Our home-automation range needs a curtain opener: a battery robot that travels along a round curtain rod and opens and closes the curtain on it. Householders will fit it themselves, to rods and rings they already own. We mould plastics and die-cast small metal parts in our own tool room, and assemble by hand.

1. Volume: 100,000 a year.
2. It works on round rods from 15 to 40 mm in diameter. It goes on and comes off without tools, with rod and curtain left hanging.
3. It moves a curtain of 8 kg. The rings of such a curtain drag with 6 N on average and 12 N at the end of the run.
4. A 2 m run at average drag takes no more than 40 s.
5. It takes up no more than 85 mm of rod. It reaches no more than 125 mm below the rod's underside, rises no more than 35 mm above its top, and stays within 45 mm of its centre line toward wall and room.
6. Mass: 350 g at most.
7. With one opening and one closing of 2 m a day, it runs for four months on a charge. It charges from a USB-C supply of 5 V and 1 A within 10 hours.
8. It obeys a phone, daylight and a button on its front, and shows its state there. It stops within 50 mm of the ends it has been taught.
9. People will still draw the curtain by hand, sometimes briskly. That must not harm it.
10. Indoor use, IP20.
11. Our moulds take two side actions at most. Assembly benches have simple fixtures and hand drivers, no robots.

## Design

**What the curtain and the rod ask**

1. **Pull.** The robot overcomes ring friction only, because the rod carries the curtain. With a 27 mm wheel, 6 N is 81 N mm. I allow 40 N mm for rolling and bearings, so the motor must give 0.12 N m steadily and, at 12 N, 0.20 N m for a moment.

2. **Grip.** That peak is 0.20 / 0.0135 = 15 N at the tyre. A wheel resting on the rod under the robot's own weight, about 2.9 N, would pull 1.5 N at a friction of 0.5. So the wheel has to be clamped, on any rod from 15 to 40 mm.

**One clamp for thin and thick rods**

3. **Wheel below, hooks above.** The body hangs under the rod and two sprung arms pull its wheel up against the underside. A single hook over the wheel would be simpler, but it would not keep the wheel square to the rod. Two hooks 46.8 mm apart do, and their springs add 2 × 0.71 × 23.4² = 780 N mm per radian against pitching.

4. **Rollers in an inverted V.** Each head carries two acetal rollers, 16 mm across, on legs that fall at 30°. They centre any rod over the wheel. A 15 mm rod touches a roller 6.8 mm along the leg and a 40 mm rod 14.0 mm along it; the rollers cover 4.7 to 16.7 mm. Each roller carries at most 38 / (2 cos 30°) = 22 N.

5. **Long, soft springs.** These rods lift the arms by 2.0 to 28.9 mm, so the stroke is 29 mm. The spring has 0.8 mm wire, is 6 mm across, and has 42 coils: 0.71 N/mm, or 17.7 N at rest and 38 N at full lift. With 21 coils and the same preload, the thickest rod would see 117 N from the pair in place of 76 N. After weight, play and give, the tyre is pressed on with about 34 N on the thinnest rod and 72 N on the thickest.

6. **Cast arms behind the rod.** The stem leans back round the rod and clears a 40 mm one by about 0.5 mm. At the current limit a ring pushes a head with 18 N, up to 78 mm above the arm's exit. An aluminium bar of this section, 5.8 by about 6.3 mm, bends 0.4 mm there; glass-filled nylon at 6 GPa would bend 4.6 mm. Hence A380, die-cast.

**Getting it on without tools**

7. **Sides that come off.** With fixed sides, the opening between wheel and front leg is about 36 mm even with both arms raised, so a 40 mm rod would not go in. A loose side opens to about 44 mm. The user hangs each side on the rod, pulls it down against its own spring, and clicks the body between them.

8. **Latch.** One button on each side works two barbs, in the front and the rear shell. Two lugs take the vertical load. Ring push and spring offset pull the latch with (18 × 71 + 38 × 4) / 44 = 32.5 N. The barbs overlap the walls by 1.2 mm and the button moves 1.8 mm.

**A motor inside the wheel**

9. **Place.** A motor under the wheel, 10 mm high, would not fit in the 6 mm between tyre and battery; it would lengthen the body and need another gear pair. An N20 gear motor, 12 by 10 mm, fits inside the hub.

10. **Torque and speed.** The 380:1 motor is rated at 0.13 N m against the 0.12 needed. The driver holds it to 0.74 A, or 0.24 N m, under the 0.25 N m that the gears bear. A 5.1 V step-up rail keeps this independent of charge. It turns at 70 rpm unloaded, which is 0.10 m/s, and gives about 0.07 m/s at average drag.

11. **Bearings.** Hung on the motor's shaft alone, the wheel would bend it with 72 × 9.6 = 690 N mm. Instead a 15 × 21 × 4 ball bearing takes 42 N at the rear and an acetal bush 30 N at the front. A zinc stub in the nylon hub takes the torque from the shaft's flat.

12. **Tyre.** Silicone, 2.2 mm thick where the rod runs, moulded onto the hub between flanges and keys.

**Four months on a charge**

13. **Cells.** I allow 0.6 mA for standby, 14 mAh a day. Two runs of 29 s at about 0.8 A add 13 mAh. Two 18650 cells with 4,000 mAh last about 145 days; one cell would last 73. They stand side by side and set the body's 44 mm core.

14. **Board.** One board stands in front of the cells with the USB socket, light sensor, switch, lamps and radio. Charging at 0.6 A takes 6.7 hours plus the taper, about 8. Four magnets in the wheel give a count each 21 mm of rod.

15. **Leads.** The motor's two wires pass under the tyre in a duct of its cradle; the battery's three run in the valley between the cells. Both leads are plugged. No wire enters the sides.

**Making 100,000 a year**

- Shells, sides, heads and caps: moulded PC-ABS, outer walls 1.8 mm, 1.2 mm in the caps. Each shell needs two slides.
- Side plates: moulded PBT-GF30. Hub, cradle and guide rods: PA6-GF30.
- Sliders, catches, rollers, clamp, bush and glide pads: acetal, because they slide or spring.
- Arms: die-cast with 3° of draft, tumbled and painted. Stub: die-cast zinc.
- Springs coiled; foam pads and rubber buffers die-cut.
- Bought: motor, bearing, battery pack, magnets, pins, 20 screws of 2 mm, connectors and board components.

**Assembly**

1. Mould hub onto stub and tyre onto hub; glue in the magnets.
2. Put bearing, motor and clamp on the cradle and push the wheel on, with an anvil behind the bearing's outer ring.
3. Screw the drive into the rear shell; add bush and battery.
4. Fit ring, light guide, button and board to the front shell. Plug in both leads, snap the shells together and drive four screws from the rear.
5. Lay arm, rollers and cap in one head half and weld on the other.
6. Squeeze spring and slider on the guide rod in a fixture, and screw on the arm.
7. Press the glide pad into the plate by thumb. Lay arm and catch in the cover and screw on the plate. Latch both sides to the body.

For service the sides pull off by hand, and four screws and the snaps open the body. Welded heads are replaced together with their arms.

**Check against the brief**

- Two side actions: met; no mould needs more than two. Volume: not shown; cavities, cycle times and bench hours for 100,000 a year have to be worked out.
- Simple fixtures and hand drivers: **missed for heads**, which need an ultrasonic welder. Screws must close them; where the screws go has to be worked out. Staked glide pads would need a heat-staking tool as well, so a short collar on each pad's pin, 0.06 mm wider than its hole, grips the plate instead. It need only hold the pad until the side is shut, because the arm pushes it into its seat.
- Rods of 15 to 40 mm: not yet certain. On a 15 mm rod, play and give may leave only 0.4 mm above the lower stop; a 40 mm rod takes 28.94 of the 29 mm before they help. The tolerances from wheel to rollers have to be added up, and the stroke lengthened if they need more.
- Fitting without tools: met, though a thick rod asks for a pull of 38 N on each side.
- 8 kg curtain: torque is to be tested. The clutch named below brings the driver's limit from 0.24 N m down toward the 0.20 needed, and more preload adds drag. Grip needs a friction of 0.44 on the thinnest rod, to be tested. **Missed on thin rods:** the body pitches under its pull, and I estimate that it holds 12 N at mid height on a 19 mm rod. On thinner ones its shoulder can touch the rod at the end of the run, and against an end stop on others too. The arms must stand further apart, for which 85 − 74.4 = 10.6 mm of rod is free but the covers leave hardly any room, and their springs need more preload; how much has to be worked out, and fitting may get harder.
- 2 m in 40 s: met, about 29 s.
- Size: met. 74.4 mm along the rod, 113 mm below, 27.6 mm above on the thickest rod, 38 mm to either side.
- Mass: met at an estimated 300 g; 30 g more in the mouldings would still pass.
- Four months: about 145 days, to be tested. Charging: about 8 hours, to be tested.
- Controls: provided, to be tested. Stopping within 50 mm: one count is 21 mm; tyre creep is to be tested. **Open after a hand draw:** the Hall switch is on only during a run, so that move goes uncounted. Either the accelerometer must wake it, with a second Hall switch to tell the direction, or the robot must find an end again before it trusts its count.
- Drawing by hand: **missed for brisk pulls.** Above about 0.2 m/s the motor generates into its 9 V limiter and brakes until the tyre slips. At 72 N and a friction of 0.5 that is 0.49 N m, twice what the gears bear. I left out a slip clutch to keep the motor inside the wheel. The clutch must go in after all, slipping between the 0.20 N m needed and the 0.25 N m that the gears bear, with the driver's limit below it; its room has to be worked out and may lengthen the wheel. That window is only 0.225 N m ± 11% for clutch and driver together, so the spread of both, new and worn, is to be tested.
- IP20: met; the widest gap, beside the arm, is under 7 mm and keeps out the 12.5 mm probe.

**Not ready for thin rods and brisk hands**

The model that follows still lacks these changes: clutch, arms with their springs and covers, screwed heads, and a position that survives drawing by hand. All of them hold up its release.

design.py (build123d, millimetres) builds the pieces and their assembly, and ends with product, the parts list, where each made piece names the folder of its shop programs. Its other words: bodies: what moves as one, the first standing still; joins: how the copies of a body hold; joints: a tree, each at 0 in the pose drawn; after: joints that move first; holds_by: the pair that keeps a setting, or hand, or load; stops: copies that meet at the end of a range; followers: pushed along until they touch; springs: their two ends; cables: drawn only; order: each copy with the way it comes from, and how far; show: about six seconds of the product at work; stands: false if it is held, hung or bolted down; comes_out: pulls right out; pushed: stays until it is moved on; yearly: how many are made in a year; spec: the ratings, loads, sizes and flows of such a product; aside: pushed off its place meanwhile; drives: what moves each axis. Part 1 of 2:

FILE: design.py
"""LY-1668 curtain robot for round rods: a centre body with a wheel, and two latched side covers with sprung hook arms."""
import math
from bisect import bisect
from functools import cache
from itertools import accumulate

from build123d import *


# Body. Shells, covers, plates, catches, sliders and arms share one origin, the middle of the body.
BODY_W, BODY_D, BODY_H = 65, 51.6, 110
MID = BODY_H / 2
FULL_X, FULL_Y, FULL_Z = 3.7, 2.6, 4.6  # how full the pebble is along each axis; 2 would be an ellipsoid
SEAM_X, SEAM_GAP = 22, 0.2
RIM_X, COVER_X = SEAM_X - SEAM_GAP / 2, SEAM_X + SEAM_GAP / 2
COVER_ROWS = (0.89, 0.84, 0.78, 0.71, 0.63, 0.54, 0.45, 0.36, 0.27)  # sections of a cover, as shares of the body's side outline
WALL = 1.8
RIB = 1.2
DRAFT = 0.6
PLAY = 0.2  # between sliding mouldings
ROOM_X, RECESS_X = 18.9, 20.3  # inner and outer face of the shells' side walls
RECESS_RIM = 1.6

# Front panel
SENSOR_Z, RING_D, WINDOW_D = 21.3, 9.3, 4.6
BUTTON_Z, BUTTON_HOLE, BUTTON_D = 4.7, 8.3, 7.9
LAMP_Z, GUIDE_D = -4, 2
USB_Z, USB_HOLE = -32, (9.7, 3.6)
SEAT_Y = -23.2  # ring, button and guide bear on seats at this depth
FLANGE_T = 1.2
SLIP = 0.1  # of fittings that are shut in
BUTTON_GAP = 0.3  # between the cap and the switch
BUTTON_SPRING = {"wire": 0.3, "outer": 5, "active_coils": 4, "free_length": 9.5}

# Screws for plastics
SCREW_D, PILOT_D, CLEAR_D, BOSS_D, WELL_D = 2, 1.6, 2.2, 4.4, 4.6
PILOT_MOUTH = PILOT_D + 0.06  # of a deep pilot, which tapers
SHORT_SCREW, LONG_SCREW = 6, 8
PEG_D = 2  # locating pegs
CASE_UPPER, CASE_LOWER = (14.6, 32), (10, -46.5)  # x, z
CASE_SCREWS = [(s * x, z) for x, z in (CASE_UPPER, CASE_LOWER) for s in (-1, 1)]
CASE_JOINT_Y, CASE_TUBE_D = -8, 6.6  # the rear shell's tubes meet the front shell's bosses
SNAP_Z, SNAP_W, SNAP_L, SNAP_BARB, SNAP_BARB_W, SNAP_BARB_Y = 44.8, 3.4, 8.5, 0.65, 2.6, 6.3
SNAP_X = ROOM_X - PLAY

# Drive. Its pieces lie about the wheel's middle, z along the axis toward the front.
WHEEL_Z, WHEEL_D, WHEEL_L = 44.5, 27, 25
SLOT_W, SLOT_L = 23.4, 26.2
MAGNET_D, MAGNET_T, MAGNET_R = 2, 1, 10.3
MAGNETS = 4  # one count each 21 mm of rod; three lie inside the body
HUB_D, HUB_BORE, HUB_WEB = 24.7, 19.8, 1.5
WAIST_D, WAIST_Z, HUB_KEYS, HUB_KEY_L = 22.6, (-7, 9.5), 4, 3.5  # the tyre's bed between two flanges, and the keys at each of them
STUB_D, STUB_END, STUB_PLAY = 5, 16.3, 0.14
STAR_D, STAR_NOTCHES, STAR_NOTCH_D, STAR_LIP = 10, 6, 2.8, 0.3  # the stub's flange in the hub's web
BUSH_D, BUSH_FLANGE, BUSH_SEAT = 8, 10, 13.6
BEARING_BORE, BEARING_D, BEARING_W = 15, 21, 4  # ball bearing 6702
BEARING_RINGS = (16.9, 19.3)
CRUSH, CRUSH_D, CRUSH_RIBS = 0.03, 0.9, 8  # ribs that centre the bearing: their bite in the hub, width and number
BEARING_PLAY = 0.04  # the inner ring, whose load stands still, slides onto the cradle's ribs
MOTOR_W, MOTOR_H, GEARBOX_L, CAN_L = 12, 10, 9, 15  # N20 gear motor
SHAFT_D, SHAFT_FLAT, SHAFT_L, MOTOR_BOSS, TERMINAL_X = 3, 2.5, 7, 4, 4
MOTOR_FACE, SHAFT_PLAY = 9.6, 0.04
CAN_GRIP = MOTOR_FACE - GEARBOX_L - CAN_L / 2
CRADLE_FACE, CRADLE_T, CRADLE_W = 13, 1.6, 19
CRADLE_SCREWS = [(s * 6.5, -16) for s in (-1, 1)]
CRADLE_PEGS = [(s * 6.8, -8.5) for s in (-1, 1)]
CLAMP_D, CLAMP_T = 18, 1
DUCT_W, DUCT_ROOF, DUCT_END, DUCT_T = 5.8, -15.2, 2, 1  # the motor's leads pass under the tyre in this duct

# Battery, board and leads
CELL_D, CELL_PITCH = 18.6, 18.5  # two sleeved 18650 cells
PACK_Y, PACK_Z, PACK_L, PACK_PLAY = 2, -42, 67, 0.3
SADDLES = (-26, 12)
PAD, PAD_R, PAD_AT = (10, 26, 8), 2, (9.7, -4)  # x, z; clear of the charger and the front hooks
BOARD_Y, BOARD_T = -13.6, 1.2  # its back face
BOARD_FRONT = BOARD_Y - BOARD_T
BOARD_W, BOARD_NECK, BOARD_Z = 33, 22, (-41, 27, 37.5)  # bottom, shoulder, top
BOARD_SCREWS = [(s * 13, z) for z in (-36, 16) for s in (-1, 1)]
BOARD_PEGS = [(s * 14, -11) for s in (-1, 1)]
USB_SHELL, USB_MOUTH = (8.94, 3.16), (8.34, 2.56)  # USB Type-C receptacle
USB_H, USB_LEG_D = 10, 0.7  # on the land pattern of the upright GT-USB-7051
USB_PEGS = [(s * 3.75, 0) for s in (-1, 1)]
USB_LEGS = [(s * 2.4, t * 2.15) for s in (-1, 1) for t in (-1, 1)]
SWITCH_W, SWITCH_BODY, SWITCH_H, SWITCH_TRAVEL = 6, 3.5, 7, 0.25
LDR_D, LDR_FLAT, LDR_T, LDR_PITCH, LDR_H, LDR_HOLE = 5.1, 4.3, 2, 3.4, 9.5, 0.8
PH_PITCH, PH_H, PH_L, PH_BACK, PH_HOLE, PLUG_END = 2, 4.8, 7.6, 1.35, 0.75, 8.25  # JST PH
SOCKET_Z, BATTERY_SOCKET_X, MOTOR_SOCKET_X = 11.5, -6.5, 1.6
WIRE_D = 1
BUTTON_SPRING_Y = (SEAT_Y - 1.3, BOARD_FRONT - SWITCH_BODY)  # inside the cap, on the switch

# Covers and latches, drawn for the right side
GROOVE_CENTRE, GROOVE_RADII, GROOVE_ENDS = 94.5, (86, 88.3, 90.6), (41, 43, 45)
GROOVE_W, GROOVE_DEPTH = 0.7, 0.3
RELEASE_X, RELEASE_H, RELEASE_R = 28.1, 15, 1.8  # the window of the release button
RELEASE_RIBS = ((23.6, 12), (25.1, 8), (26.5, 4))  # x, length
RELEASE_TRAVEL, COVER_PULL = 1.8, 15
CATCH_X, SLIDE_X = COVER_X + 0.05, COVER_X + 0.15  # catch and slider run over the plate
CATCH_TOP, CATCH_T = 25.5, 1.6
HOOK_Y, HOOK_W, HOOK_TIP, HOOK_BARB = (-10.8, -9), 10, 15.2, 1.3  # the front hook
REAR_HOOK_Y, REAR_HOOK_W, REAR_HOOK_TIP = (7.3, 9), 6, 17.3  # between the battery and the arm
TAIL_X, WING_X, WING_Y, WING_W = (20.45, 21.5), (21.05, 22.05), 2, 14  # the catch's tail passes under the arm spring; its wings ride on ledges of the plate
KEEPER_X, KEEPER_Z, KEEPER_RIB_Y = 17.9, (-11, 14), BOARD_FRONT - 1.8  # the thick wall that the front barb grips, and the ribs that brace it
BARB_PLAY, BARB_SLOPE = 0.12, 5  # the wall's draft takes half of the play; the sloping face draws the cover in and locks itself
CATCH_SPRING_X, CATCH_SPRING_Y, SEAT_RAMP = 24.6, (-19.3, -12.6), (1.5, 1.2)
CATCH_SPRING = {"wire": 0.5, "outer": 4, "active_coils": 5, "free_length": 7.8}  # 3.3 to 8.6 N
LUGS, LUG_D, LUG_L, LUG_NOSE = [(-8.5, s * 22) for s in (-1, 1)], 5, 7, 2  # y, z; they are home in their holes before a ramp meets the wall
TUNNEL_X, TUNNEL_Y, TUNNEL_Z, TUNNEL_R, TUNNEL_WALL = (18.6, 20.1), (9.2, 19.4), (-31.7, 41.4), 2, 1.2  # the plate's roof over the arm, in a pocket of the rear shell
PLATE_SCREWS = [(7.2, 33), (-8.2, 13), (-8.2, -13), (-8.2, -32)]  # y, z; one beside the arm's exit, two flank the catch
PLATE_PROPS = 88  # apart
CUP_D, CUP_X = 6.6, (22.3, 23.5, 24.3)  # seat of the head, top of the boss, end of the collar

# Arm slides
STROKE = 29  # rods of 15 to 40 lift an arm by 2 to 28.9, less the play and give of head and tyre
SLIDER_T, FOOT_T, FOOT_X, SLIDER_BOSS_X = 1.6, 4, 27.2, 28.3
SPRING_X, SPRING_Y, SPRING_Z, SPRING_WAY = 24.7, 0, (-33.4, 37.6), 6.6  # right under the rod
ARM_SPRING = {"wire": 0.8, "outer": 6, "active_coils": 42, "free_length": 96}  # 17.7 to 38.2 N
GUIDE_ROD_D, GUIDE_ROD_L, GUIDE_ROD_HEAD = 3, 78, 1
GLIDE_AT, GLIDE_D, GLIDE_X, GLIDE_PIN = (14.3, 37), 6, (19.6, 20.42), 2  # the acetal pad that the arm leans on at its exit
GLIDE_GRIP = 0.4  # length of the collar on its pin, which is tight in the plate's hole
BUFFER, BUFFER_R, BUFFER_GIVE = (6, 6, 4), 1, 3  # y, z, x; slider and stem have room for the buffer's give
ARM_X, ARM_T = 23.4, 5.8
SHANK_Y, NECK_Y = (11, 17.5), (28.5, 35)
KNEE_Z, ELBOW_Z = (27.5, 25.5), (57, 55)  # where the front and the rear face of the stem bend
KNEE_R, ELBOW_R = (20, 14), (3, 7)
TONGUE_X, TONGUE_Z = 24.2, (-24, -2)  # the slider ends with it
ARM_SCREW_Z, ARM_SEAT_X, ARM_HOLE = sum(TONGUE_Z) / 2, 22.2, 2.5
ARM_PEG_PITCH, ARM_PEG_D, ARM_PEG_L = 15, 3.6, 1.9  # two pegs on the tongue carry the spring's pull and its moment
CAST_DRAFT = 3  # outside; twice as much in holes
ARM_WAY = ARM_X + ARM_T / 2 + PLAY
CHANNEL_Y = (SPRING_Y - SPRING_WAY / 2, SPRING_Y + SPRING_WAY / 2)
SHANK_MID = sum(SHANK_Y) / 2
NOTCH_Y = SHANK_Y[0] - 0.3
BUFFER_Z = TONGUE_Z[0] - BUFFER[1]

# Heads, about the centre of their bend. Places on a leg are (along the leg, above the centre).
HEAD_Z, LEG_SLOPE, LEG_L = 77, 30, 22.7
HEAD_R, HEAD_TOP, HEAD_BOTTOM = 13.8, 13, 3.5
STEP_R, STEP_BOTTOM = 12.3, 0.1
CAP_R, CAP_EDGE, CAP_CROWN = 11.9, 12.8, 19.7
HEAD_SEAM = 0.08  # each half's wall stands off the middle by this
CAP_T, CAP_TONGUE, TONGUE_H, TONGUE_L = 1.2, 0.8, (10.4, 11.6), 20
ROLLER_D, ROLLER_L, ROLLER_AT, ROLLER_WINDOW = 16, 12.4, (10.7, 3.8), 8.4
PIN_D, PIN_L, PIN_RIB = 2, 16, 2.6
PIN_RIB_TOPS = (7.5, 9.5)  # inner, outer; the outer rib's weld keeps the halves shut on the arm
PADDLE_START, PADDLE_H = 20.4, (2.6, 8.6)  # the arm's tip
HEAD_PEGS, HEAD_PEG_D, HEAD_PEG_L, HEAD_BOSS_D = (23.6, 30.8), 3.4, 3, 6.6
HEAD_WEB = 2  # ties both bosses to the pin's rib and the end wall
HEAD_SPIGOT, SPIGOT_D = 25.6, 4.5
DIRECTOR_H = 0.35  # energy directors of the ultrasonic weld, 90 degrees
PEG_H = sum(PADDLE_H) / 2


def square_to(axis, at):
    """The plane across an axis. Its sketch reads (y, z) across x, (x, z) across y and (x, y) across z."""
    return {"x": Plane.YZ.offset(at), "y": Plane.XZ.offset(-at), "z": Plane.XY.offset(at)}[axis]


def around(middle, size):
    return middle - size / 2, middle + size / 2


def rib(axis, tip, root, u, v, draft=DRAFT):
    """A rib, pad or pocket that spans u and v at its tip and widens by the draft toward its root."""
    with BuildPart() as part:
        for at in (tip, root):
            grow = 2 * abs(at - tip) * math.tan(math.radians(draft))
            with BuildSketch(square_to(axis, at)), Locations((sum(u) / 2, sum(v) / 2)):
                Rectangle(abs(u[1] - u[0]) + grow, abs(v[1] - v[0]) + grow)
        loft(ruled=True)
    return part.part


def peg(axis, tip, root, centre, d, draft=DRAFT):
    """A round peg, boss or hole, d across at its tip, that widens by the draft toward its root."""
    start, end = (square_to(axis, at).from_local_coords(centre) for at in (tip, root))
    length, base = abs(root - tip), (Align.CENTER, Align.CENTER, Align.MIN)
    with BuildPart(Plane(start, z_dir=end - start)) as part:
        if draft:
            Cone(d / 2, d / 2 + length * math.tan(math.radians(draft)), length, align=base)
        else:
            Cylinder(d / 2, length, align=base)
    return part.part


def outline(plane, corners, radii=()):
    """A sketch through corners; radii gives {number of a corner: radius}."""
    with BuildSketch(plane) as sketch:
        with BuildLine():
            Polyline(*corners, close=True)
        make_face()
        for k, r in dict(radii).items():
            fillet(sketch.vertices().sort_by_distance((*corners[k], 0))[0], r)
    return sketch.sketch


def turned(corners, radii=()):
    """A round piece about z from its half section, (radius, z)."""
    with BuildPart() as part:
        revolve(outline(Plane.XZ, corners, radii), Axis.Z)
    return part.part


def mirrored(piece):
    with BuildPart() as part:
        add(piece.mirror(Plane.YZ))
    return part.part


# The pebble that shells, covers and release buttons are cut from

def share_at(x, inset=0):
    """How large the section at x is, as a share of the side outline."""
    return (1 - abs(x / (BODY_W / 2 - inset)) ** FULL_X) ** (1 / FULL_X)


@cache
def side_points(inset, count=40):
    """Evenly spaced points (y, z) round the body's side outline, from the rear."""
    power = lambda value, full: math.copysign(abs(value) ** (2 / full), value)
    turns = [k * math.pi / 400 for k in range(801)]
    fine = [Vector((BODY_D / 2 - inset) * power(math.cos(t), FULL_Y), (MID - inset) * power(math.sin(t), FULL_Z)) for t in turns]
    run = [0, *accumulate((b - a).length for a, b in zip(fine, fine[1:]))]
    spots = [(bisect(run, s := run[-1] * k / count) - 1, s) for k in range(count)]
    return [fine[i] + (fine[i + 1] - fine[i]) * ((s - run[i]) / (run[i + 1] - run[i])) for i, s in spots]


def side_section(x, share, inset):
    with BuildSketch(square_to("x", x)) as sketch:
        with BuildLine():
            Spline(*[p * share for p in side_points(inset)], periodic=True)
        make_face()
    return sketch.sketch


@cache
def centre_skin(inset, side):
    """The centre body, inset from its outside, for the front (-1) or the rear (1) shell."""
    with BuildPart() as skin:
        loft([side_section(x, share_at(x, inset), inset) for x in (RIM_X * k / 3 for k in range(-3, 4))])
    return skin.part if side < 0 else skin.part.mirror(Plane.XZ)


@cache
def cover_skin(inset):
    """The right cover's body; inset bodies run past its open side."""
    start = COVER_X - 1 if inset else COVER_X
    rows = [(start, share_at(start, inset))] + [((BODY_W / 2 - inset) * (1 - s ** FULL_X) ** (1 / FULL_X), s) for s in COVER_ROWS[bool(inset):]]
    with BuildPart() as skin:
        loft([side_section(x, s, inset) for x, s in rows])
    return skin.part


def recess(x0, x1, play=0):
    """The outline of the recess in the right side of the body."""
    with BuildPart() as part:
        extrude(side_section(x0, share_at(RIM_X, RECESS_RIM), RECESS_RIM + play), x1 - x0, dir=(1, 0, 0))
    return part.part


def between_walls(side, x=ROOM_X):
    """The room between a shell's side walls, which narrows away from the parting."""
    return rib("y", -side * 10, side * 30, around(0, 2 * (x + 10 * math.tan(math.radians(DRAFT)))), around(0, 2 * BODY_H), -DRAFT)


def wheel_slot(side):
    with BuildPart() as slot:
        add(rib("y", side * SLOT_L / 2, -side, around(0, SLOT_W - 0.3), (WHEEL_Z, 2 * MID)))
        add(peg("y", side * SLOT_L / 2, -side, (0, WHEEL_Z), WHEEL_D + 0.8))
    return slot.part


def side_openings(side):
    """What the right slide forms through a shell's side wall: a latch window, and lug holes at the front or snap windows at the rear."""
    x0, x1 = ROOM_X - 0.5, RIM_X + 1
    (front, back), width, wall = (REAR_HOOK_Y, REAR_HOOK_W, TUNNEL_X[0] - TUNNEL_WALL) if side > 0 else (HOOK_Y, HOOK_W, KEEPER_X)
    window = rib("x", wall - 0.5, x1, (front - 0.1, back + RELEASE_TRAVEL + PLAY), around(0, width + 1), 1)
    if side > 0:
        return [window, *[rib("x", x0, x1, (SNAP_BARB_Y - 0.05, SNAP_L + PLAY), around(s * SNAP_Z, SNAP_BARB_W + 2 * PLAY), 1) for s in (-1, 1)]]
    return [window, *[peg("x", x0, x1, at, LUG_D + PLAY, 1) for at in LUGS]]


def tunnel(x1, play=0):
    """The outline of the right plate's tunnel, or of its pocket in the rear shell."""
    with BuildPart() as part:
        with BuildSketch(square_to("x", TUNNEL_X[0])), Locations((sum(TUNNEL_Y) / 2, sum(TUNNEL_Z) / 2)):
            RectangleRounded(TUNNEL_Y[1] - TUNNEL_Y[0] - 2 * play, TUNNEL_Z[1] - TUNNEL_Z[0] - 2 * play, TUNNEL_R - play)
        extrude(amount=x1 - TUNNEL_X[0], taper=-1)
    return part.part


def shell_blank(side):
    """What both shells share: the skin, the side walls with their recesses, and the wheel slot."""
    with BuildPart() as shell:
        add(centre_skin(0, side))
        add(rib("y", 0, side * BODY_D, around(0, BODY_W), around(0, 2 * BODY_H), 0), mode=Mode.INTERSECT)
        add(centre_skin(WALL, side) & between_walls(side), mode=Mode.SUBTRACT)
        for cut in (recess(RECESS_X, RIM_X + 1), *side_openings(side)):
            add([cut, cut.mirror(Plane.YZ)], mode=Mode.SUBTRACT)
        add(wheel_slot(side), mode=Mode.SUBTRACT)
    return shell.part


@cache
def mid_wall(side):
    """Bosses and ribs end in the middle of the wall."""
    return centre_skin(WALL / 2, side) & between_walls(side, (ROOM_X + RECESS_X) / 2)


def snap_tab(z):
    """A tab on the front shell's right wall that snaps into the rear shell."""
    barb = [(SNAP_X - 0.3, SNAP_BARB_Y), (SNAP_X + SNAP_BARB, SNAP_BARB_Y), (SNAP_X + SNAP_BARB, SNAP_BARB_Y + 0.5), (SNAP_X - 0.3, SNAP_L)]
    with BuildPart() as tab:
        add(rib("y", SNAP_L, 0, (SNAP_X - RIB, SNAP_X - 0.09), around(z, SNAP_W)))
        extrude(outline(square_to("z", z), barb), SNAP_BARB_W / 2, both=True)
    return tab.part


@cache
def make_front_shell():
    deep = -BODY_D / 2 - 1
    with BuildPart() as inside:
        for at in CASE_SCREWS:
            add(peg("y", CASE_JOINT_Y, deep, at, BOSS_D))
        for at in BOARD_SCREWS:
            add(peg("y", BOARD_FRONT, deep, at, BOSS_D))
        for at in BOARD_PEGS:
            add([peg("y", BOARD_FRONT, deep, at, 3), peg("y", BOARD_Y + 0.3, BOARD_FRONT, at, PEG_D - 0.3, 2)])
        for z, d in ((SENSOR_Z, RING_D), (BUTTON_Z, BUTTON_HOLE), (LAMP_Z, GUIDE_D)):  # seats
            add(peg("y", SEAT_Y, deep, (0, z), d + 2.4))
        add(peg("y", -BUSH_SEAT, deep, (0, WHEEL_Z), BUSH_D + 2 * RIB))
        for x in (-1, 1):  # roots of the snap tabs
            for z in (-SNAP_Z, SNAP_Z):
                add(rib("y", 0, deep, (x * (SNAP_X - RIB - 0.15), x * RECESS_X), around(z, SNAP_W + 0.3)))
        for z in KEEPER_Z:  # bulkheads and gussets brace the keepers
            add(rib("y", KEEPER_RIB_Y, deep, around(0, 2 * RECESS_X), around(z, 1)))
        for x in (-1, 1):
            add(rib("y", HOOK_Y[1] + 3.5, deep, (x * KEEPER_X, x * RECESS_X), KEEPER_Z))
            add([rib("y", KEEPER_RIB_Y, deep, (x * (KEEPER_X - 7), x * RECESS_X), around(z, 1)) for z in around(0, HOOK_W - 2)])
            add(side_openings(-1)[0] if x > 0 else side_openings(-1)[0].mirror(Plane.YZ), mode=Mode.SUBTRACT)
        add(mid_wall(-1), mode=Mode.INTERSECT)
    with BuildPart() as shell:
        add(shell_blank(-1))
        add(inside.part)
        for tab in (snap_tab(-SNAP_Z), snap_tab(SNAP_Z)):
            add([tab, tab.mirror(Plane.YZ)])
        for z, d in ((SENSOR_Z, RING_D), (BUTTON_Z, BUTTON_HOLE), (LAMP_Z, GUIDE_D)):
            add(peg("y", deep, SEAT_Y + 1, (0, z), d, 0), mode=Mode.SUBTRACT)
        with BuildSketch(square_to("y", SEAT_Y + 2)), Locations((0, USB_Z)):
            SlotOverall(*USB_HOLE)
        extrude(amount=6, mode=Mode.SUBTRACT)
        add(peg("y", -STUB_END - 0.1, -BUSH_SEAT + 0.3, (0, WHEEL_Z), BUSH_D, 0), mode=Mode.SUBTRACT)
        pilots = [peg("y", y, deep, at, PILOT_MOUTH, -DRAFT) for y, places in ((CASE_JOINT_Y, CASE_SCREWS), (BOARD_FRONT, BOARD_SCREWS)) for at in places]
        for core in (peg("y", deep, -BUSH_SEAT, (0, WHEEL_Z), BUSH_D - 1), *pilots):  # bosses are cored down to the wall
            add(core & centre_skin(WALL, -1), mode=Mode.SUBTRACT)
    return shell.part


def pack_section(z, play=0):
    with BuildSketch(square_to("z", z)) as sketch:
        with GridLocations(CELL_PITCH, 0, 2, 1):
            Circle(CELL_D / 2 + play)
        Rectangle(CELL_PITCH, 0.6 * CELL_D + 2 * play)  # the sleeve sinks in between the cells
        Rectangle(8, CELL_D / 2 - 0.7 + play, align=(Align.CENTER, Align.MIN))  # the protection board; the thermistor lies in the front valley, facing the charger
    return sketch.sketch


def screw_wells():
    """The four wells in the back, down to the heads of the case screws."""
    return [peg("y", CASE_JOINT_Y + WALL, BODY_D / 2 + 1, at, WELL_D) for at in CASE_SCREWS]


def arm_relief():
    """The rim gives way to the right arm."""
    return rib("x", TUNNEL_X[1], RIM_X + 1, (NOTCH_Y, BODY_D), (KNEE_Z[0], BODY_H), 1)


@cache
def make_rear_shell():
    deep, face = BODY_D / 2 + 1, CRADLE_FACE + CRADLE_T
    on_wheel = lambda places: [(x, WHEEL_Z + z) for x, z in places]
    with BuildPart() as inside:
        for z in SADDLES:
            add(rib("y", PACK_Y + 4, deep, around(0, 2 * RECESS_X), around(z, 1)))
        extrude(Pos(0, PACK_Y) * pack_section(PACK_Z, 0.03), PACK_L, mode=Mode.SUBTRACT)
        for at in CASE_SCREWS:
            add(peg("y", CASE_JOINT_Y - 0.8, deep, at, CASE_TUBE_D))
        for s in (-1, 1):  # fins that tie the tubes to the wall and stop the battery's ends
            add(rib("y", PACK_Y, deep, around(s * CASE_LOWER[0], RIB), (-MID, PACK_Z - PACK_PLAY)))
            add(rib("y", PACK_Y, deep, around(s * CASE_UPPER[0], RIB), (PACK_Z + PACK_L + PACK_PLAY, CASE_UPPER[1])))
            add(rib("y", 0, deep, (s * CASE_UPPER[0], s * RECESS_X), around(CASE_UPPER[1], 3)))
        for s in (-1, 1):  # the wall steps in behind the tunnel's pocket
            add(rib("y", TUNNEL_Y[0] - TUNNEL_WALL, deep, (s * (TUNNEL_X[0] - TUNNEL_WALL), s * RECESS_X), (TUNNEL_Z[0] - TUNNEL_WALL, TUNNEL_Z[1] + TUNNEL_WALL)))
        for at in on_wheel(CRADLE_SCREWS):
            add(peg("y", face, deep, at, BOSS_D))
        for at in on_wheel(CRADLE_PEGS):
            add([peg("y", face, deep, at, 3.2), peg("y", CRADLE_FACE + 0.1, face, at, PEG_D - 0.2, 2)])
        add(mid_wall(1), mode=Mode.INTERSECT)
    with BuildPart() as shell:
        add(shell_blank(1))
        add(inside.part)
        for cut in (arm_relief(), tunnel(RECESS_X + 0.5), side_openings(1)[0]):
            add([cut, cut.mirror(Plane.YZ)], mode=Mode.SUBTRACT)
        add(screw_wells(), mode=Mode.SUBTRACT)
        for at in CASE_SCREWS:
            add(peg("y", CASE_JOINT_Y - 1, 0, at, CLEAR_D, 0), mode=Mode.SUBTRACT)
            add(peg("y", CASE_JOINT_Y, CASE_JOINT_Y - 1, at, BOSS_D + 0.1, 5), mode=Mode.SUBTRACT)  # centres on the boss
        for at in on_wheel(CRADLE_SCREWS):
            add(peg("y", face + 8, face - 1, at, PILOT_D, 0), mode=Mode.SUBTRACT)
    return shell.part


# Front panel fittings: z points out of the front, from the seat

PANEL_T = BODY_D / 2 + SEAT_Y
FITTING_END = SEAT_Y - BOARD_FRONT + 0.15  # ring and guide reach down to the board, which shuts them in


@cache
def make_sensor_ring():
    """Its tube keeps the lamps' light off the sensor."""
    r, bore, face = (RING_D - SLIP) / 2, LDR_D / 2 + 0.15, PANEL_T - 0.1
    return turned([(WINDOW_D / 2, face), (r - 0.2, face), (r, face - 0.2), (r, 0), (r + 0.9, 0), (r + 0.9, -FLANGE_T), (bore + 1.3, -FLANGE_T), (bore + 1.2, FITTING_END),
                   (bore + 0.2, FITTING_END), (bore, face - 1), (WINDOW_D / 2, face - 1)])


@cache
def make_button_cap():
    r, roof, foot = BUTTON_D / 2, SEAT_Y - BUTTON_SPRING_Y[0], SEAT_Y - (BOARD_FRONT - SWITCH_H) + BUTTON_GAP
    return turned([(0, PANEL_T), (r, PANEL_T), (r, 0), (r + 1.2, 0), (r + 1.2, -FLANGE_T), (r - 1.2, -FLANGE_T), (r - 1.25, roof),
                   (1.1, roof), (1.05, foot), (0, foot)], {1: 0.3})


@cache
def make_light_guide():
    """Its bell stands over the lamps."""
    r, top, roof = (GUIDE_D - SLIP) / 2, PANEL_T - 0.1, FITTING_END + 1.15
    return turned([(0, top), (r - 0.15, top), (r, top - 0.15), (r, 0), (1.5, 0), (1.6, roof + 1.1), (3, roof + 1.1), (3.05, FITTING_END), (2.05, FITTING_END), (2, roof), (0, roof)])


# Drive

def can_section(z, play=0):
    with BuildSketch(square_to("z", z)) as sketch:
        Circle(MOTOR_W / 2 + play)
        Rectangle(2 * MOTOR_W, MOTOR_H + 2 * play, mode=Mode.INTERSECT)
    return sketch.sketch


def crush_ribs(tip, root, radius):
    """Ribs round z on this radius, which flatten where the moulding comes out tight."""
    return [peg("z", tip, root, (radius, 0), CRUSH_D, 0).rotate(Axis.Z, (k + 0.5) * 360 / CRUSH_RIBS) for k in range(CRUSH_RIBS)]


def magnet_places():
    return [(MAGNET_R * math.sin(turn), MAGNET_R * math.cos(turn)) for turn in (2 * math.pi * k / MAGNETS for k in range(MAGNETS))]


def stub_blank():
    """The journal, and a notched flange with a ridge round it, which locks in the hub's web."""
    r, star, end, web = STUB_D / 2, STAR_D / 2, WHEEL_L / 2, WHEEL_L / 2 - HUB_WEB
    with BuildPart() as blank:
        add(turned([(0, STUB_END), (r - 0.3, STUB_END), (r, STUB_END - 0.3), (r, end), (star - STAR_LIP, end), (star, end - HUB_WEB / 3), (star, web + HUB_WEB / 3), (star - STAR_LIP, web), (0, web)]))
        with BuildSketch(square_to("z", web)), PolarLocations(star, STAR_NOTCHES, 180 / STAR_NOTCHES):
            Circle(STAR_NOTCH_D / 2)
        extrude(amount=HUB_WEB, mode=Mode.SUBTRACT)
    return blank.part


@cache
def make_wheel_stub():
    """A metal insert takes the motor's torque. Its bore runs through, so that the flat is in view as it slides on."""
    web = WHEEL_L / 2 - HUB_WEB
    with BuildPart() as stub:
        add(stub_blank())
        with BuildSketch(square_to("z", web)):  # D bore for the 3 mm motor shaft
            Circle((SHAFT_D + SHAFT_PLAY) / 2)
            with Locations((0, SHAFT_FLAT - (SHAFT_D - SHAFT_PLAY) / 2)):
                Rectangle(SHAFT_D, SHAFT_D, align=(Align.CENTER, Align.MIN), mode=Mode.SUBTRACT)
        extrude(amount=STUB_END - web, mode=Mode.SUBTRACT)
        add(peg("z", web + 0.3, web, (0, 0), SHAFT_D + 0.1, 45), mode=Mode.SUBTRACT)
    return stub.part


@cache
def make_wheel_hub():
    """A bobbin: flanges and keys hold the tyre, which is thickest and even where the rod runs."""
    end, lean, (rear, front) = WHEEL_L / 2, WHEEL_L * math.tan(math.radians(DRAFT)), WAIST_Z
    r, waist, seat, bore, web = HUB_D / 2, WAIST_D / 2, BEARING_D / 2 + SLIP, HUB_BORE / 2, WHEEL_L / 2 - HUB_WEB
    with BuildPart() as hub:
        add(turned([(0, end), (r, end), (r, front + 0.4), (waist, front), (waist, rear), (r, rear - 0.4), (r, -end),
                    (seat + 0.3, -end), (seat, 0.3 - end), (seat, BEARING_W - end), (bore, BEARING_W - end), (bore - lean, web), (0, web)]))
        add(crush_ribs(0.5 - end, BEARING_W - end, (BEARING_D + CRUSH_D) / 2 - CRUSH))
        for span in ((rear - 0.5, rear + HUB_KEY_L), (front - HUB_KEY_L, front + 0.5)):
            add([rib("x", r - 0.1, waist - 0.2, around(0, RIB), span, 3).rotate(Axis.Z, k * 360 / HUB_KEYS) for k in range(HUB_KEYS)])
        add(stub_blank(), mode=Mode.SUBTRACT)
        for at in magnet_places():
            add(peg("z", end - MAGNET_T, end, at, MAGNET_D + SLIP, 0), mode=Mode.SUBTRACT)
            add(peg("z", end - 0.15, end, at, MAGNET_D + SLIP, 45), mode=Mode.SUBTRACT)  # holds the glue
    return hub.part


@cache
def make_tyre():
    r, bed, end = WHEEL_D / 2, WAIST_D / 2 - 0.1, WHEEL_L / 2
    flange = HUB_D / 2 - 0.1
    with BuildPart() as tyre:
        add(turned([(flange, end), (r, end), (r, -end), (flange, -end), (bed, WAIST_Z[0] - 0.5), (bed, WAIST_Z[1] + 0.5)], {1: 0.5, 2: 0.5}))
        add(make_wheel_hub(), mode=Mode.SUBTRACT)
    return tyre.part


@cache
def make_wheel_bush():
    """It rides on the upright stub while the case is closed, and its nose finds the seat."""
    bore, r, face = (STUB_D + STUB_PLAY) / 2, (BUSH_D - SLIP) / 2, WHEEL_L / 2 + PLAY
    return turned([(bore + 0.3, face), (BUSH_FLANGE / 2, face), (BUSH_FLANGE / 2, BUSH_SEAT), (r, BUSH_SEAT), (r, STUB_END - 0.8), (r - 0.6, STUB_END), (bore, STUB_END), (bore, face + 0.3)])


@cache
def make_motor_cradle():
    """Its flange leaves two thirds of the bearing's outer ring free, for an anvil to back it when the wheel is pushed on."""
    nose, r, shoulder = MOTOR_FACE - GEARBOX_L, BEARING_BORE / 2 - SLIP, BEARING_RINGS[0] / 2 - 0.2
    bottom = CRADLE_SCREWS[0][1] - 2.8
    with BuildPart() as cradle:
        add(turned([(0, nose), (r - 0.55, nose), (r - 0.18, nose - 0.4), (r, -WHEEL_L / 2), (shoulder, -WHEEL_L / 2), (shoulder + 0.05, -CRADLE_FACE), (0, -CRADLE_FACE)]))
        add(crush_ribs(BEARING_W - WHEEL_L / 2 - 0.5, -WHEEL_L / 2, (BEARING_BORE - BEARING_PLAY - CRUSH_D) / 2))
        with BuildSketch(square_to("z", -CRADLE_FACE)):  # flange
            with Locations((0, bottom)):
                RectangleRounded(CRADLE_W, 3.5 - bottom, 2.5, align=(Align.CENTER, Align.MIN))
            with Locations(*CRADLE_SCREWS):
                Circle(CLEAR_D / 2, mode=Mode.SUBTRACT)
            with Locations(*CRADLE_PEGS):
                Circle(PEG_D / 2, mode=Mode.SUBTRACT)
        extrude(amount=-CRADLE_T)
        add(rib("z", DUCT_END, -CRADLE_FACE, around(0, DUCT_W + 2 * DUCT_T), (bottom + 0.4, DUCT_ROOF + DUCT_T)))
        add(rib("z", DUCT_END, -CRADLE_FACE - CRADLE_T, around(0, DUCT_W), (bottom - 1, DUCT_ROOF), -DRAFT), mode=Mode.SUBTRACT)
        for way in (-1, 1):  # the can's seat is tightest in its middle
            extrude(can_section(CAN_GRIP, 0.02), CAN_L, dir=(0, 0, way), taper=-DRAFT, mode=Mode.SUBTRACT)
    return cradle.part


@cache
def make_motor_clamp():
    """It wedges on the cradle's taper; the gearbox keys it, and the hub shuts it in."""
    back, rim = MOTOR_FACE - GEARBOX_L, BEARING_W - WHEEL_L / 2 + 0.05
    with BuildPart() as clamp:
        add(turned([(0, back + RIB), (CLAMP_D / 2 + 0.1, back + RIB), (CLAMP_D / 2 + 0.25, rim + 0.6), (BEARING_RINGS[0] / 2 + 0.3, rim), (0, rim)]))
        with BuildSketch(square_to("z", back + RIB)):
            RectangleRounded(MOTOR_W + 2.6, MOTOR_H + 2.6, 1.7)
        extrude(amount=GEARBOX_L + CLAMP_T - RIB, taper=DRAFT)
        add(turned([(0, back), (BEARING_BORE / 2 - SLIP - 0.23, back), (BEARING_BORE / 2 - SLIP - 0.1, rim + 0.4), (BEARING_BORE / 2 + 0.3, rim), (0, rim)]), mode=Mode.SUBTRACT)
        add(rib("z", MOTOR_FACE, rim, around(0, MOTOR_W + 0.04), around(0, MOTOR_H + 0.04)), mode=Mode.SUBTRACT)
        add(peg("z", back, STUB_END, (0, 0), MOTOR_BOSS + PLAY, 0), mode=Mode.SUBTRACT)
    return clamp.part


def make_gear_motor():
    """N20 gear motor: the gearbox's front lies on z = 0."""
    top, end = (Align.CENTER, Align.CENTER, Align.MAX), -GEARBOX_L - CAN_L
    with BuildPart() as motor:
        Box(MOTOR_W, MOTOR_H, 1.5, align=top)
        with Locations((0, 0, 1 - GEARBOX_L)):
            Box(MOTOR_W, MOTOR_H, 1, align=top)
        with Locations(*[(s * (MOTOR_W / 2 - 1.1), s * (1.1 - MOTOR_H / 2), -0.5) for s in (-1, 1)]):
            Cylinder(1, GEARBOX_L - 1, align=top)  # posts between the plates
        with Locations((-1.8, -1.8, 4 - GEARBOX_L), (2.6, 1.6, 3 - GEARBOX_L)):
            Cylinder(2.6, 3.2, align=top)  # middle gears
        add(peg("z", 0, 0.8, (0, 0), MOTOR_BOSS, 0))
        Cylinder(SHAFT_D / 2 + 0.03, 4, mode=Mode.SUBTRACT)
        extrude(can_section(-GEARBOX_L), -CAN_L)
        with Locations((0, 0, end)):
            Cylinder(2.5, 1, align=top)  # rear bearing
            with GridLocations(2 * TERMINAL_X, 0, 2, 1):
                Box(0.4, 1.8, 3, align=top)
    return motor.part


def make_gear_motor_shaft():
    with BuildPart() as shaft:
        add(peg("z", -4.5, SHAFT_L, (0, 0), SHAFT_D, 0))
        add(rib("z", 1, SHAFT_L, around(0, SHAFT_D), (SHAFT_FLAT - SHAFT_D / 2, SHAFT_D), 0), mode=Mode.SUBTRACT)
        with BuildSketch(square_to("z", -4.5)):  # the last gear
            Circle(3.3)
            with PolarLocations(3.5, 22):
                Rectangle(0.9, 0.5)
        extrude(amount=2.8)
    return shaft.part


def make_bearing_inner():
    a, b = BEARING_BORE / 2, BEARING_RINGS[0] / 2
    return turned([(a, 0), (b, 0), (b, BEARING_W), (a, BEARING_W)], {0: 0.2, 3: 0.2})


def make_bearing_outer():
    """The outer ring with its shields."""
    lip, a, b = BEARING_RINGS[0] / 2 + 0.03, BEARING_RINGS[1] / 2, BEARING_D / 2
    return turned([(b, 0), (b, BEARING_W), (a, BEARING_W), (a, BEARING_W - 0.3), (lip, BEARING_W - 0.3), (lip, 0.3), (a, 0.3), (a, 0)], {0: 0.2, 1: 0.2})


def make_rod(d, length):
    """A dowel pin or a disc magnet."""
    with BuildPart() as rod:
        Cylinder(d / 2, length, align=(Align.CENTER, Align.CENTER, Align.MIN))
        chamfer(rod.edges().filter_by(GeomType.CIRCLE), 0.18)
    return rod.part


def make_screw(length):
    with BuildPart() as screw:
        add(turned([(0, -length), (0.2, -length), (SCREW_D / 2, 1.6 - length), (SCREW_D / 2, 0), (1.9, 0), (1.9, 0.95), (1.3, 1.66), (0, 1.66)]))
        for u, v in ((2.2, 0.5), (0.5, 2.2)):  # cross recess
            add(rib("z", 0.7, 2, around(0, u), around(0, v), 0), mode=Mode.SUBTRACT)
    return screw.part


def make_spring(spring, ends):
    """The room that a coil spring takes, fitted between two ends."""
    r, length = spring["outer"] / 2, ends[1] - ends[0]
    return turned([(r - spring["wire"], 0), (r, 0), (r, length), (r - spring["wire"], length)])


# Battery and board. The board lies in x and y as it stands in the body, its parts toward +z.

def ph_pins(count, x=0):
    return [x + PH_PITCH * (k - (count - 1) / 2) for k in range(count)]


def make_battery():
    with BuildPart() as pack:
        extrude(pack_section(0), PACK_L)
        chamfer(pack.edges().group_by(Axis.Z)[0] + pack.edges().group_by(Axis.Z)[-1], 0.5)
    return pack.part


@cache
def make_foam_pad():
    with BuildPart() as pad:
        with BuildSketch():
            RectangleRounded(*PAD[:2], PAD_R)
        extrude(amount=PAD[2])
    return pad.part


BOARD_OUTLINE = [(s * w / 2, z) for s in (1, -1) for w, z in [(BOARD_W, BOARD_Z[0]), (BOARD_W, BOARD_Z[1]), (BOARD_NECK, BOARD_Z[1]), (BOARD_NECK, BOARD_Z[2])][::s]]
BOARD_CORNER = 1.5


@cache
def make_main_board():
    holes = {CLEAR_D: BOARD_SCREWS, PEG_D: BOARD_PEGS, USB_LEG_D: [(x, USB_Z + z) for x, z in USB_LEGS + USB_PEGS], LDR_HOLE: [(x, SENSOR_Z) for x in around(0, LDR_PITCH)],
             PH_HOLE: [(x, SOCKET_Z) for x in ph_pins(3, BATTERY_SOCKET_X) + ph_pins(2, MOTOR_SOCKET_X)]}
    with BuildPart() as board:
        extrude(outline(Plane.XY, BOARD_OUTLINE, {k: BOARD_CORNER for k in range(len(BOARD_OUTLINE))}), BOARD_T, dir=(0, 0, 1))
        for d, places in holes.items():
            with Locations(*places):
                Hole(d / 2)
    return board.part


def make_usb_socket():
    with BuildPart() as socket:
        with BuildSketch():
            SlotOverall(*USB_SHELL)
        extrude(amount=USB_H)
        with BuildSketch(square_to("z", USB_H)):
            SlotOverall(*USB_MOUTH)
        extrude(amount=-6.2, mode=Mode.SUBTRACT)
        add(rib("z", USB_H - 1.1, 1, around(0, 6.7), around(0, 0.7), 0))  # tongue
        for x, y in USB_LEGS:
            add(rib("z", -BOARD_T - 0.6, 1.3, around(x, 0.5), around(y, 0.3), 0))
            add(rib("z", 1, 1.3, around(x, 0.5), (0, y), 0))
        add([peg("z", -0.8, 0, at, 0.5, 0) for at in USB_PEGS])
    return socket.part


def make_switch_body():
    with BuildPart() as body:
        add(rib("z", 0, SWITCH_BODY, around(0, SWITCH_W), around(0, SWITCH_W), 0))
        for y in (-2.25, 2.25):  # terminals
            add(rib("z", 0, 0.3, around(0, 9), around(y, 0.7), 0))
        add(peg("z", SWITCH_BODY - 0.8 - SWITCH_TRAVEL, SWITCH_BODY, (0, 0), 3.7, 0), mode=Mode.SUBTRACT)
    return body.part


def make_switch_plunger():
    return turned([(0, SWITCH_BODY - 0.8), (1.75, SWITCH_BODY - 0.8), (1.75, SWITCH_H), (0, SWITCH_H)], {2: 0.15})


def make_photoresistor():
    with BuildPart() as cell:
        with BuildSketch(square_to("z", LDR_H)):
            Circle(LDR_D / 2)
            Rectangle(2 * LDR_D, LDR_FLAT, mode=Mode.INTERSECT)
        extrude(amount=-LDR_T)
        with BuildSketch(square_to("z", LDR_H)):  # the winding track
            with GridLocations(0.6, 0, 6, 1):
                Rectangle(0.2, 2.2)
            with Locations(*[(0.6 * k, -(-1) ** k) for k in range(-2, 3)]):
                Rectangle(0.8, 0.2)
        extrude(amount=-0.1, mode=Mode.SUBTRACT)
        for x in around(0, LDR_PITCH):
            add(peg("z", -BOARD_T - 1, LDR_H - LDR_T, (x, 0), 0.5, 0))
    return cell.part


def ph_width(count):
    return PH_PITCH * count + 1.9


def make_socket(count):
    """JST PH side-entry header on z = 0, open toward +y, with a slot for the plug's key."""
    with BuildPart() as socket:
        add(rib("y", -PH_BACK, PH_L - PH_BACK, around(0, ph_width(count)), (0, PH_H), 0))
        add(rib("y", 1.4, PH_L, around(0, ph_width(count) - 1), (0.5, PH_H - 0.6), 0), mode=Mode.SUBTRACT)
        add(rib("y", 2.4, PH_L, around(0, 1.2), (1, PH_H), 0), mode=Mode.SUBTRACT)
        for x in ph_pins(count):
            add([peg("z", -BOARD_T - 1.5, 0, (x, 0), 0.6, 0), peg("y", 1, 5, (x, PH_H / 2), 0.6, 0)])
    return socket.part


def make_plug(count):
    """JST PH plug, drawn as it sits in its header."""
    with BuildPart() as plug:
        add(rib("y", 1.4, PLUG_END, around(0, ph_width(count) - 1), (0.5, PH_H - 0.6), 0))
        add(rib("y", PLUG_END - 1, PLUG_END, around(0, ph_width(count)), (0.3, PH_H), 0))
        add(rib("y", 2.6, PLUG_END, around(0, 1), (1, PH_H), 0))
        for x in ph_pins(count):
            add([peg("y", 1, 5.2, (x, PH_H / 2), 0.6, 0), peg("y", PLUG_END - 1.5, PLUG_END, (x, PH_H / 2), WIRE_D + 0.2, 0)], mode=Mode.SUBTRACT)
    return plug.part


# Side covers

def release_window(play=0):
    """The release button's outline, seen from the front, through the cover's wall."""
    x, z, lean = RELEASE_X - play, RELEASE_H / 2 - play, 0.12
    with BuildPart() as part:
        extrude(outline(square_to("y", -15), [(COVER_X - 1, -z - lean), (x, -z), (x, z), (COVER_X - 1, z + lean)], {1: RELEASE_R - play, 2: RELEASE_R - play}), 40, dir=(0, -1, 0))
    return part.part


def arm_notch():
    """The way of the arm through the cover's upper rear corner; the sloping stem clears it with the buffer squeezed."""
    rear, top = SHANK_Y[1] + 0.3, ELBOW_Z[1] + 20
    corners = [(NOTCH_Y, 10), (rear, 10), (rear, KNEE_Z[1] - BUFFER_GIVE), (NECK_Y[1] + 0.3, ELBOW_Z[1] - BUFFER_GIVE), (NECK_Y[1] + 0.3, top), (NOTCH_Y, top)]
    with BuildPart() as notch:
        extrude(outline(square_to("x", ARM_WAY), corners, {2: KNEE_R[1]}), 6, dir=(-1, 0, 0), taper=-1)
    return notch.part


def grooves():
    """Three arcs toward the front and three toward the rear."""
    with BuildPart() as cuts:
        with BuildSketch(square_to("x", COVER_X + 0.5)):
            for side in (-1, 1):
                for r, z in zip(GROOVE_RADII, GROOVE_ENDS):
                    y = side * (GROOVE_CENTRE - math.sqrt(r * r - z * z))
                    SlotArc(Edge.make_three_point_arc((y, -z), (side * (GROOVE_CENTRE - r), 0), (y, z)), GROOVE_W)
        extrude(amount=12, dir=(1, 0, 0))
        add(cover_skin(GROOVE_DEPTH), mode=Mode.SUBTRACT)
    return cuts.part

@cache
def make_right_cover():
    deep, (front, rear), whole = BODY_W / 2, CHANNEL_Y, around(0, BODY_H)
    low, high, over_cup = SPRING_Z[0] - FOOT_T - BUFFER_GIVE, TONGUE_Z[1] + STROKE + 0.04, CUP_X[2] + PLAY
    seat, pressed, top = CATCH_SPRING_Y[1], HOOK_Y[1] + RELEASE_TRAVEL + 0.02, SPRING_Z[1] + GUIDE_ROD_HEAD + 0.03
    guide, lip = SHANK_Y[1] + PLAY, CATCH_SPRING["outer"] / 2 + PLAY
    ramp = [(COVER_X - 1, seat - 0.5), (COVER_X + SEAT_RAMP[0], seat - 0.5), (COVER_X + SEAT_RAMP[0], seat - 0.05), (COVER_X, seat + SEAT_RAMP[1]), (COVER_X - 1, seat + SEAT_RAMP[1])]
    with BuildPart() as inside:
        add(rib("x", COVER_X, deep, (front - RIB, front), whole))  # guides the slider's foot
        add(rib("x", COVER_X, deep, (front - RIB / 2, rear + RIB / 2), (top, top + RIB)))  # a cup for the guide rod's head, and its buttress
        add(rib("x", COVER_X, deep, (rear, rear + RIB), (SPRING_Z[1] - 1, top + RIB + 0.1)))
        add(rib("x", COVER_X, deep, around(SPRING_Y, RIB), (top + RIB / 2, MID)))
        for y, start in ((rear + SLIDER_T / 2, low), (NOTCH_Y + 0.1, low), (SHANK_Y[1] - PLAY, BUFFER_Z - RIB / 2)):  # rails over the slider and the arm
            add(rib("x", ARM_WAY + 0.02, deep, around(y, RIB), (start, high + RIB / 2)))
        add(rib("x", COVER_X, deep, (guide, guide + RIB), (BUFFER_Z - RIB / 2, KNEE_Z[1] - 6)))  # the arm's rear guide
        add(rib("x", COVER_X, deep, (SHANK_Y[0] + PLAY, guide + RIB + 0.1), (BUFFER_Z - RIB, BUFFER_Z - 0.03)))  # lower stop, propped on the wall
        add(rib("x", COVER_X, deep, around(SHANK_MID, RIB), (-MID, BUFFER_Z - RIB / 2)))
        add(rib("x", TUNNEL_X[1] + BUFFER[2], deep, around(SHANK_MID, 3), (BUFFER_Z - RIB / 2, TONGUE_Z[0] - BUFFER_GIVE - 0.1)))  # the buffer sticks on this pad
        add(rib("x", COVER_X, deep, (rear, NOTCH_Y), (high, high + 1.5)))  # upper stop, propped on a boss
        add(rib("x", over_cup, deep, around(PLATE_SCREWS[0][0], RIB), (high + RIB / 2, PLATE_SCREWS[0][1] - 1.5)))
        for z in around(0, PLATE_PROPS):  # the cover leans on the body through both ends of the plate
            add(rib("x", COVER_X, deep, around(0, BODY_D), around(z, RIB)))
        for s in (-1, 1):  # the catch's guides, and lips beside its spring
            add(rib("x", COVER_X, deep, (-16, front - RIB / 2), around(s * (RELEASE_H / 2 + 0.25 + RIB / 2), RIB)))
            add(rib("x", COVER_X, deep, (seat - 1.5, seat + RIB / 2), around(s * (lip + 0.5), 1)))
        add(rib("x", COVER_X, deep, (seat + 0.03, HOOK_Y[0] - 0.05), around(0, 2 * lip + 1.2)))  # the spring's seat is the catch's outer stop
        extrude(outline(Plane.XY, ramp), lip - 0.2, both=True, mode=Mode.SUBTRACT)  # a ramp squeezes the spring as the catch goes in
        add(rib("x", COVER_X, deep, (pressed, front - RIB / 2), around(0, RIB)))  # its inner stop
        add(rib("x", CATCH_TOP + PLAY, deep, (seat + RIB, pressed + RIB), around(0, 1)))  # holds it down
        for at in PLATE_SCREWS:
            add(peg("x", CUP_X[1], deep, at, BOSS_D))
    with BuildPart() as cover:
        add(cover_skin(0))
        add(grooves(), mode=Mode.SUBTRACT)
        add(cover_skin(WALL) - inside.part, mode=Mode.SUBTRACT)
        add([release_window(), arm_notch()], mode=Mode.SUBTRACT)
        for at in PLATE_SCREWS:
            add(peg("x", CUP_X[0] + SHORT_SCREW + 0.6, COVER_X, at, PILOT_D, 0), mode=Mode.SUBTRACT)
    return cover.part


@cache
def make_right_plate():
    """It shuts in catch, spring, slider and arm, also when the side is off the body."""
    (floor, roof), tip, end = TUNNEL_X, RECESS_X - LUG_L, REAR_HOOK_Y[1] + RELEASE_TRAVEL + PLAY
    with BuildPart() as plate:
        add([recess(RECESS_X, COVER_X, 0.15), tunnel(RECESS_X, 0.15)])
        for y, z in ((SHANK_Y[1] + 0.3, BUFFER_Z), (BODY_D, KNEE_Z[1] - 5)):  # the arm's way
            add(rib("x", roof, COVER_X, (NOTCH_Y, y), (z, BODY_H), 0), mode=Mode.SUBTRACT)
        add(rib("x", floor, COVER_X, (HOOK_Y[0] - HOOK_BARB - 0.3, end), around(0, HOOK_W + 0.6)), mode=Mode.SUBTRACT)  # the catch's way, with ledges for its wings
        add(rib("x", WING_X[0] - 0.05, COVER_X, (WING_Y - PLAY, end), around(0, WING_W + 0.6), 0), mode=Mode.SUBTRACT)
        add(rib("x", SPRING_X - SPRING_WAY / 2, COVER_X, around(SPRING_Y, 2.8), (SPRING_Z[0] - BUFFER_GIVE, SPRING_Z[1] + GUIDE_ROD_HEAD), 45), mode=Mode.SUBTRACT)  # the spring's trough
        add([peg("x", GLIDE_X[0], roof, GLIDE_AT, GLIDE_D + SLIP, 5), peg("x", floor - 1, roof, GLIDE_AT, GLIDE_PIN + SLIP, 0)], mode=Mode.SUBTRACT)
        for at in LUGS:
            add([peg("x", tip + LUG_NOSE, RECESS_X, at, LUG_D - 0.1), peg("x", tip + LUG_NOSE, tip, at, LUG_D - 0.1, -30)])
            add(peg("x", tip + LUG_NOSE, COVER_X, at, 2.2, 1), mode=Mode.SUBTRACT)
        for at in PLATE_SCREWS:  # cups that sink the heads and centre on the cover's bosses
            add(peg("x", CUP_X[2], COVER_X, at, CUP_D, 1))
            add([peg("x", CUP_X[0], floor, at, BOSS_D, 1), peg("x", CUP_X[1], CUP_X[2], at, BOSS_D + 0.1, 5), peg("x", RECESS_X, CUP_X[2], at, CLEAR_D, 0)], mode=Mode.SUBTRACT)
    return plate.part


def glide_disc():
    """z points from its seat in the plate toward the arm."""
    r, face = GLIDE_D / 2, GLIDE_X[1] - GLIDE_X[0]
    return turned([(0, face), (r - 0.4, face), (r, face - 0.2), (r, 0), (0, 0)])


@cache
def make_glide_pad():
    """Its pin's tapered tip finds the plate's hole, and then a short collar grips as a thumb presses it in."""
    tip, r = TUNNEL_X[0] - GLIDE_X[0] + SLIP, (GLIDE_PIN + SLIP) / 2 + CRUSH
    with BuildPart() as pad:
        add([glide_disc(), turned([(0, 0), (r, 0), (r, -GLIDE_GRIP), (r - 0.15, tip), (0, tip)])])
    return pad.part


@cache
def make_guide_rod():
    """It keeps the arm spring straight, which presses its head into the cover; its tip runs through the slider's foot."""
    r, head = GUIDE_ROD_D / 2, ARM_SPRING["outer"] / 2
    return turned([(0, GUIDE_ROD_HEAD), (head, GUIDE_ROD_HEAD), (head, 0), (r, 0), (r, 2 - GUIDE_ROD_L), (r - 0.8, -GUIDE_ROD_L), (0, -GUIDE_ROD_L)], {1: 0.3, 3: 0.4})


@cache
def make_arm_buffer():
    with BuildPart() as buffer:
        with BuildSketch():
            RectangleRounded(*BUFFER[:2], BUFFER_R)
        extrude(amount=BUFFER[2])
    return buffer.part


def face_y(x):
    """The body's front at half height."""
    return -BODY_D / 2 * share_at(x)


def catch_face(inset):
    """The head of the release button, from its curved front, inset, back to the spring's seat."""
    seat = CATCH_SPRING_Y[0]
    with BuildPart() as face:
        with BuildSketch():
            with BuildLine():
                front = ThreePointArc(*[(x, face_y(x) + inset) for x in (CATCH_X, (CATCH_X + RELEASE_X) / 2, RELEASE_X)])
                Polyline(front @ 1, (RELEASE_X, seat + CATCH_T), (CATCH_X, seat + CATCH_T), front @ 0)
            make_face()
            with Locations((0, seat)):
                Rectangle(BODY_W, BODY_D, align=(Align.CENTER, Align.MIN), mode=Mode.SUBTRACT)
        extrude(amount=RELEASE_H, both=True)
    return face.part


def catch_pockets():
    """Coring on both sides of the spring's seat."""
    return [catch_face(CATCH_T) & rib("x", RELEASE_X, CATCH_X, (-BODY_D, 0), (s * 1.2, s * (RELEASE_H / 2 - PLAY - CATCH_T - 0.1))) for s in (-1, 1)]


def hook(span, width, wall, tip, top):
    """A hook that grips behind this face of a shell's wall, with a ramp from its tip."""
    (front, back), face = span, wall - BARB_PLAY
    point = face - HOOK_BARB * math.tan(math.radians(BARB_SLOPE))
    corners = [(top, front + 0.05), (face, front - 0.05), (point, front - HOOK_BARB), (point - 0.4, front - HOOK_BARB), (tip, front + 0.2), (tip, back - 0.1), (TAIL_X[1], back), (top, back - 0.05)]
    with BuildPart() as part:
        extrude(outline(Plane.XY, corners), width / 2, both=True)
    return part.part


@cache
def make_release_catch():
    """One button works two hooks, in the front and in the rear shell."""
    half, front, back = RELEASE_H / 2 - PLAY, *HOOK_Y
    rear_front, rear_back = REAR_HOOK_Y
    with BuildPart() as catch:
        add(catch_face(0))
        add(release_window(PLAY), mode=Mode.INTERSECT)
        add(catch_pockets(), mode=Mode.SUBTRACT)
        for x, length in RELEASE_RIBS:
            add(peg("z", -length / 2, length / 2, (x, face_y(x) + 0.2), 0.8, 0))
        for s in (-1, 1):  # the frame round the spring
            add(rib("x", CATCH_TOP, CATCH_X, (CATCH_SPRING_Y[0] - 0.5, back - 0.05), (s * (half - CATCH_T + 0.1), s * (half - 0.05))))
        add(rib("x", CATCH_TOP, CATCH_X, (front + 0.1, back - 0.1), around(0, 2 * half - CATCH_T)))
        add(rib("x", *TAIL_X, (back - 0.5, rear_back), around(0, HOOK_W), 0))
        add(rib("x", *WING_X, (WING_Y, rear_back), around(0, WING_W), 0))
        add(rib("x", TAIL_X[0], WING_X[1], (rear_front - HOOK_BARB - SLIP, rear_front + 0.5), around(0, REAR_HOOK_W), 0), mode=Mode.SUBTRACT)  # the mould forms the rear barb through it
        add([hook(HOOK_Y, HOOK_W, KEEPER_X, HOOK_TIP, CATCH_TOP), hook(REAR_HOOK_Y, REAR_HOOK_W, ROOM_X, REAR_HOOK_TIP, WING_X[1])])
        add(peg("y", CATCH_SPRING_Y[0] + 2.5, CATCH_SPRING_Y[0] - 0.5, (CATCH_SPRING_X, 0), 2.3, 5))
    return catch.part


@cache
def make_right_slider():
    (front, rear), top, seat = CHANNEL_Y, TONGUE_Z[1], SPRING_Z[0]
    base, outer, edge, bottom = SLIDE_X + SLIDER_T, ARM_X + ARM_T / 2, SHANK_Y[0] - 0.1, seat - FOOT_T
    with BuildPart() as slider:
        extrude(outline(square_to("x", SLIDE_X), [(rear, bottom), (edge, bottom), (edge, top), (rear, top)], {1: 2, 3: 0.5}), outer - SLIDE_X, dir=(1, 0, 0))  # the spine
        cell = (top - seat - SLIDER_T) / 3
        for k in range(3):
            add(rib("x", base, outer, (rear + SLIDER_T, edge - SLIDER_T), (seat + k * cell, seat + (k + 1) * cell - RIB * (k < 2)), 1), mode=Mode.SUBTRACT)
        add(rib("x", FOOT_X, SLIDE_X, (front + PLAY, rear + 0.1), (bottom, seat), 0))  # the spring stands on this foot
        add(peg("z", bottom, seat, (SPRING_X, SPRING_Y), GUIDE_ROD_D + PLAY, 0), mode=Mode.SUBTRACT)
        add(rib("x", TONGUE_X, outer, (edge, SHANK_Y[1]), TONGUE_Z, 0))  # the pad for the arm's tongue
        add(peg("x", SLIDER_BOSS_X, outer, (SHANK_MID, ARM_SCREW_Z), BOSS_D - 1, 12))
        add(peg("x", TONGUE_X, SLIDER_BOSS_X, (SHANK_MID, ARM_SCREW_Z), PILOT_D, 0), mode=Mode.SUBTRACT)
        for z in around(ARM_SCREW_Z, ARM_PEG_PITCH):
            add(peg("x", TONGUE_X, outer, (SHANK_MID, z), ARM_PEG_D + SLIP, -CAST_DRAFT), mode=Mode.SUBTRACT)
    return slider.part
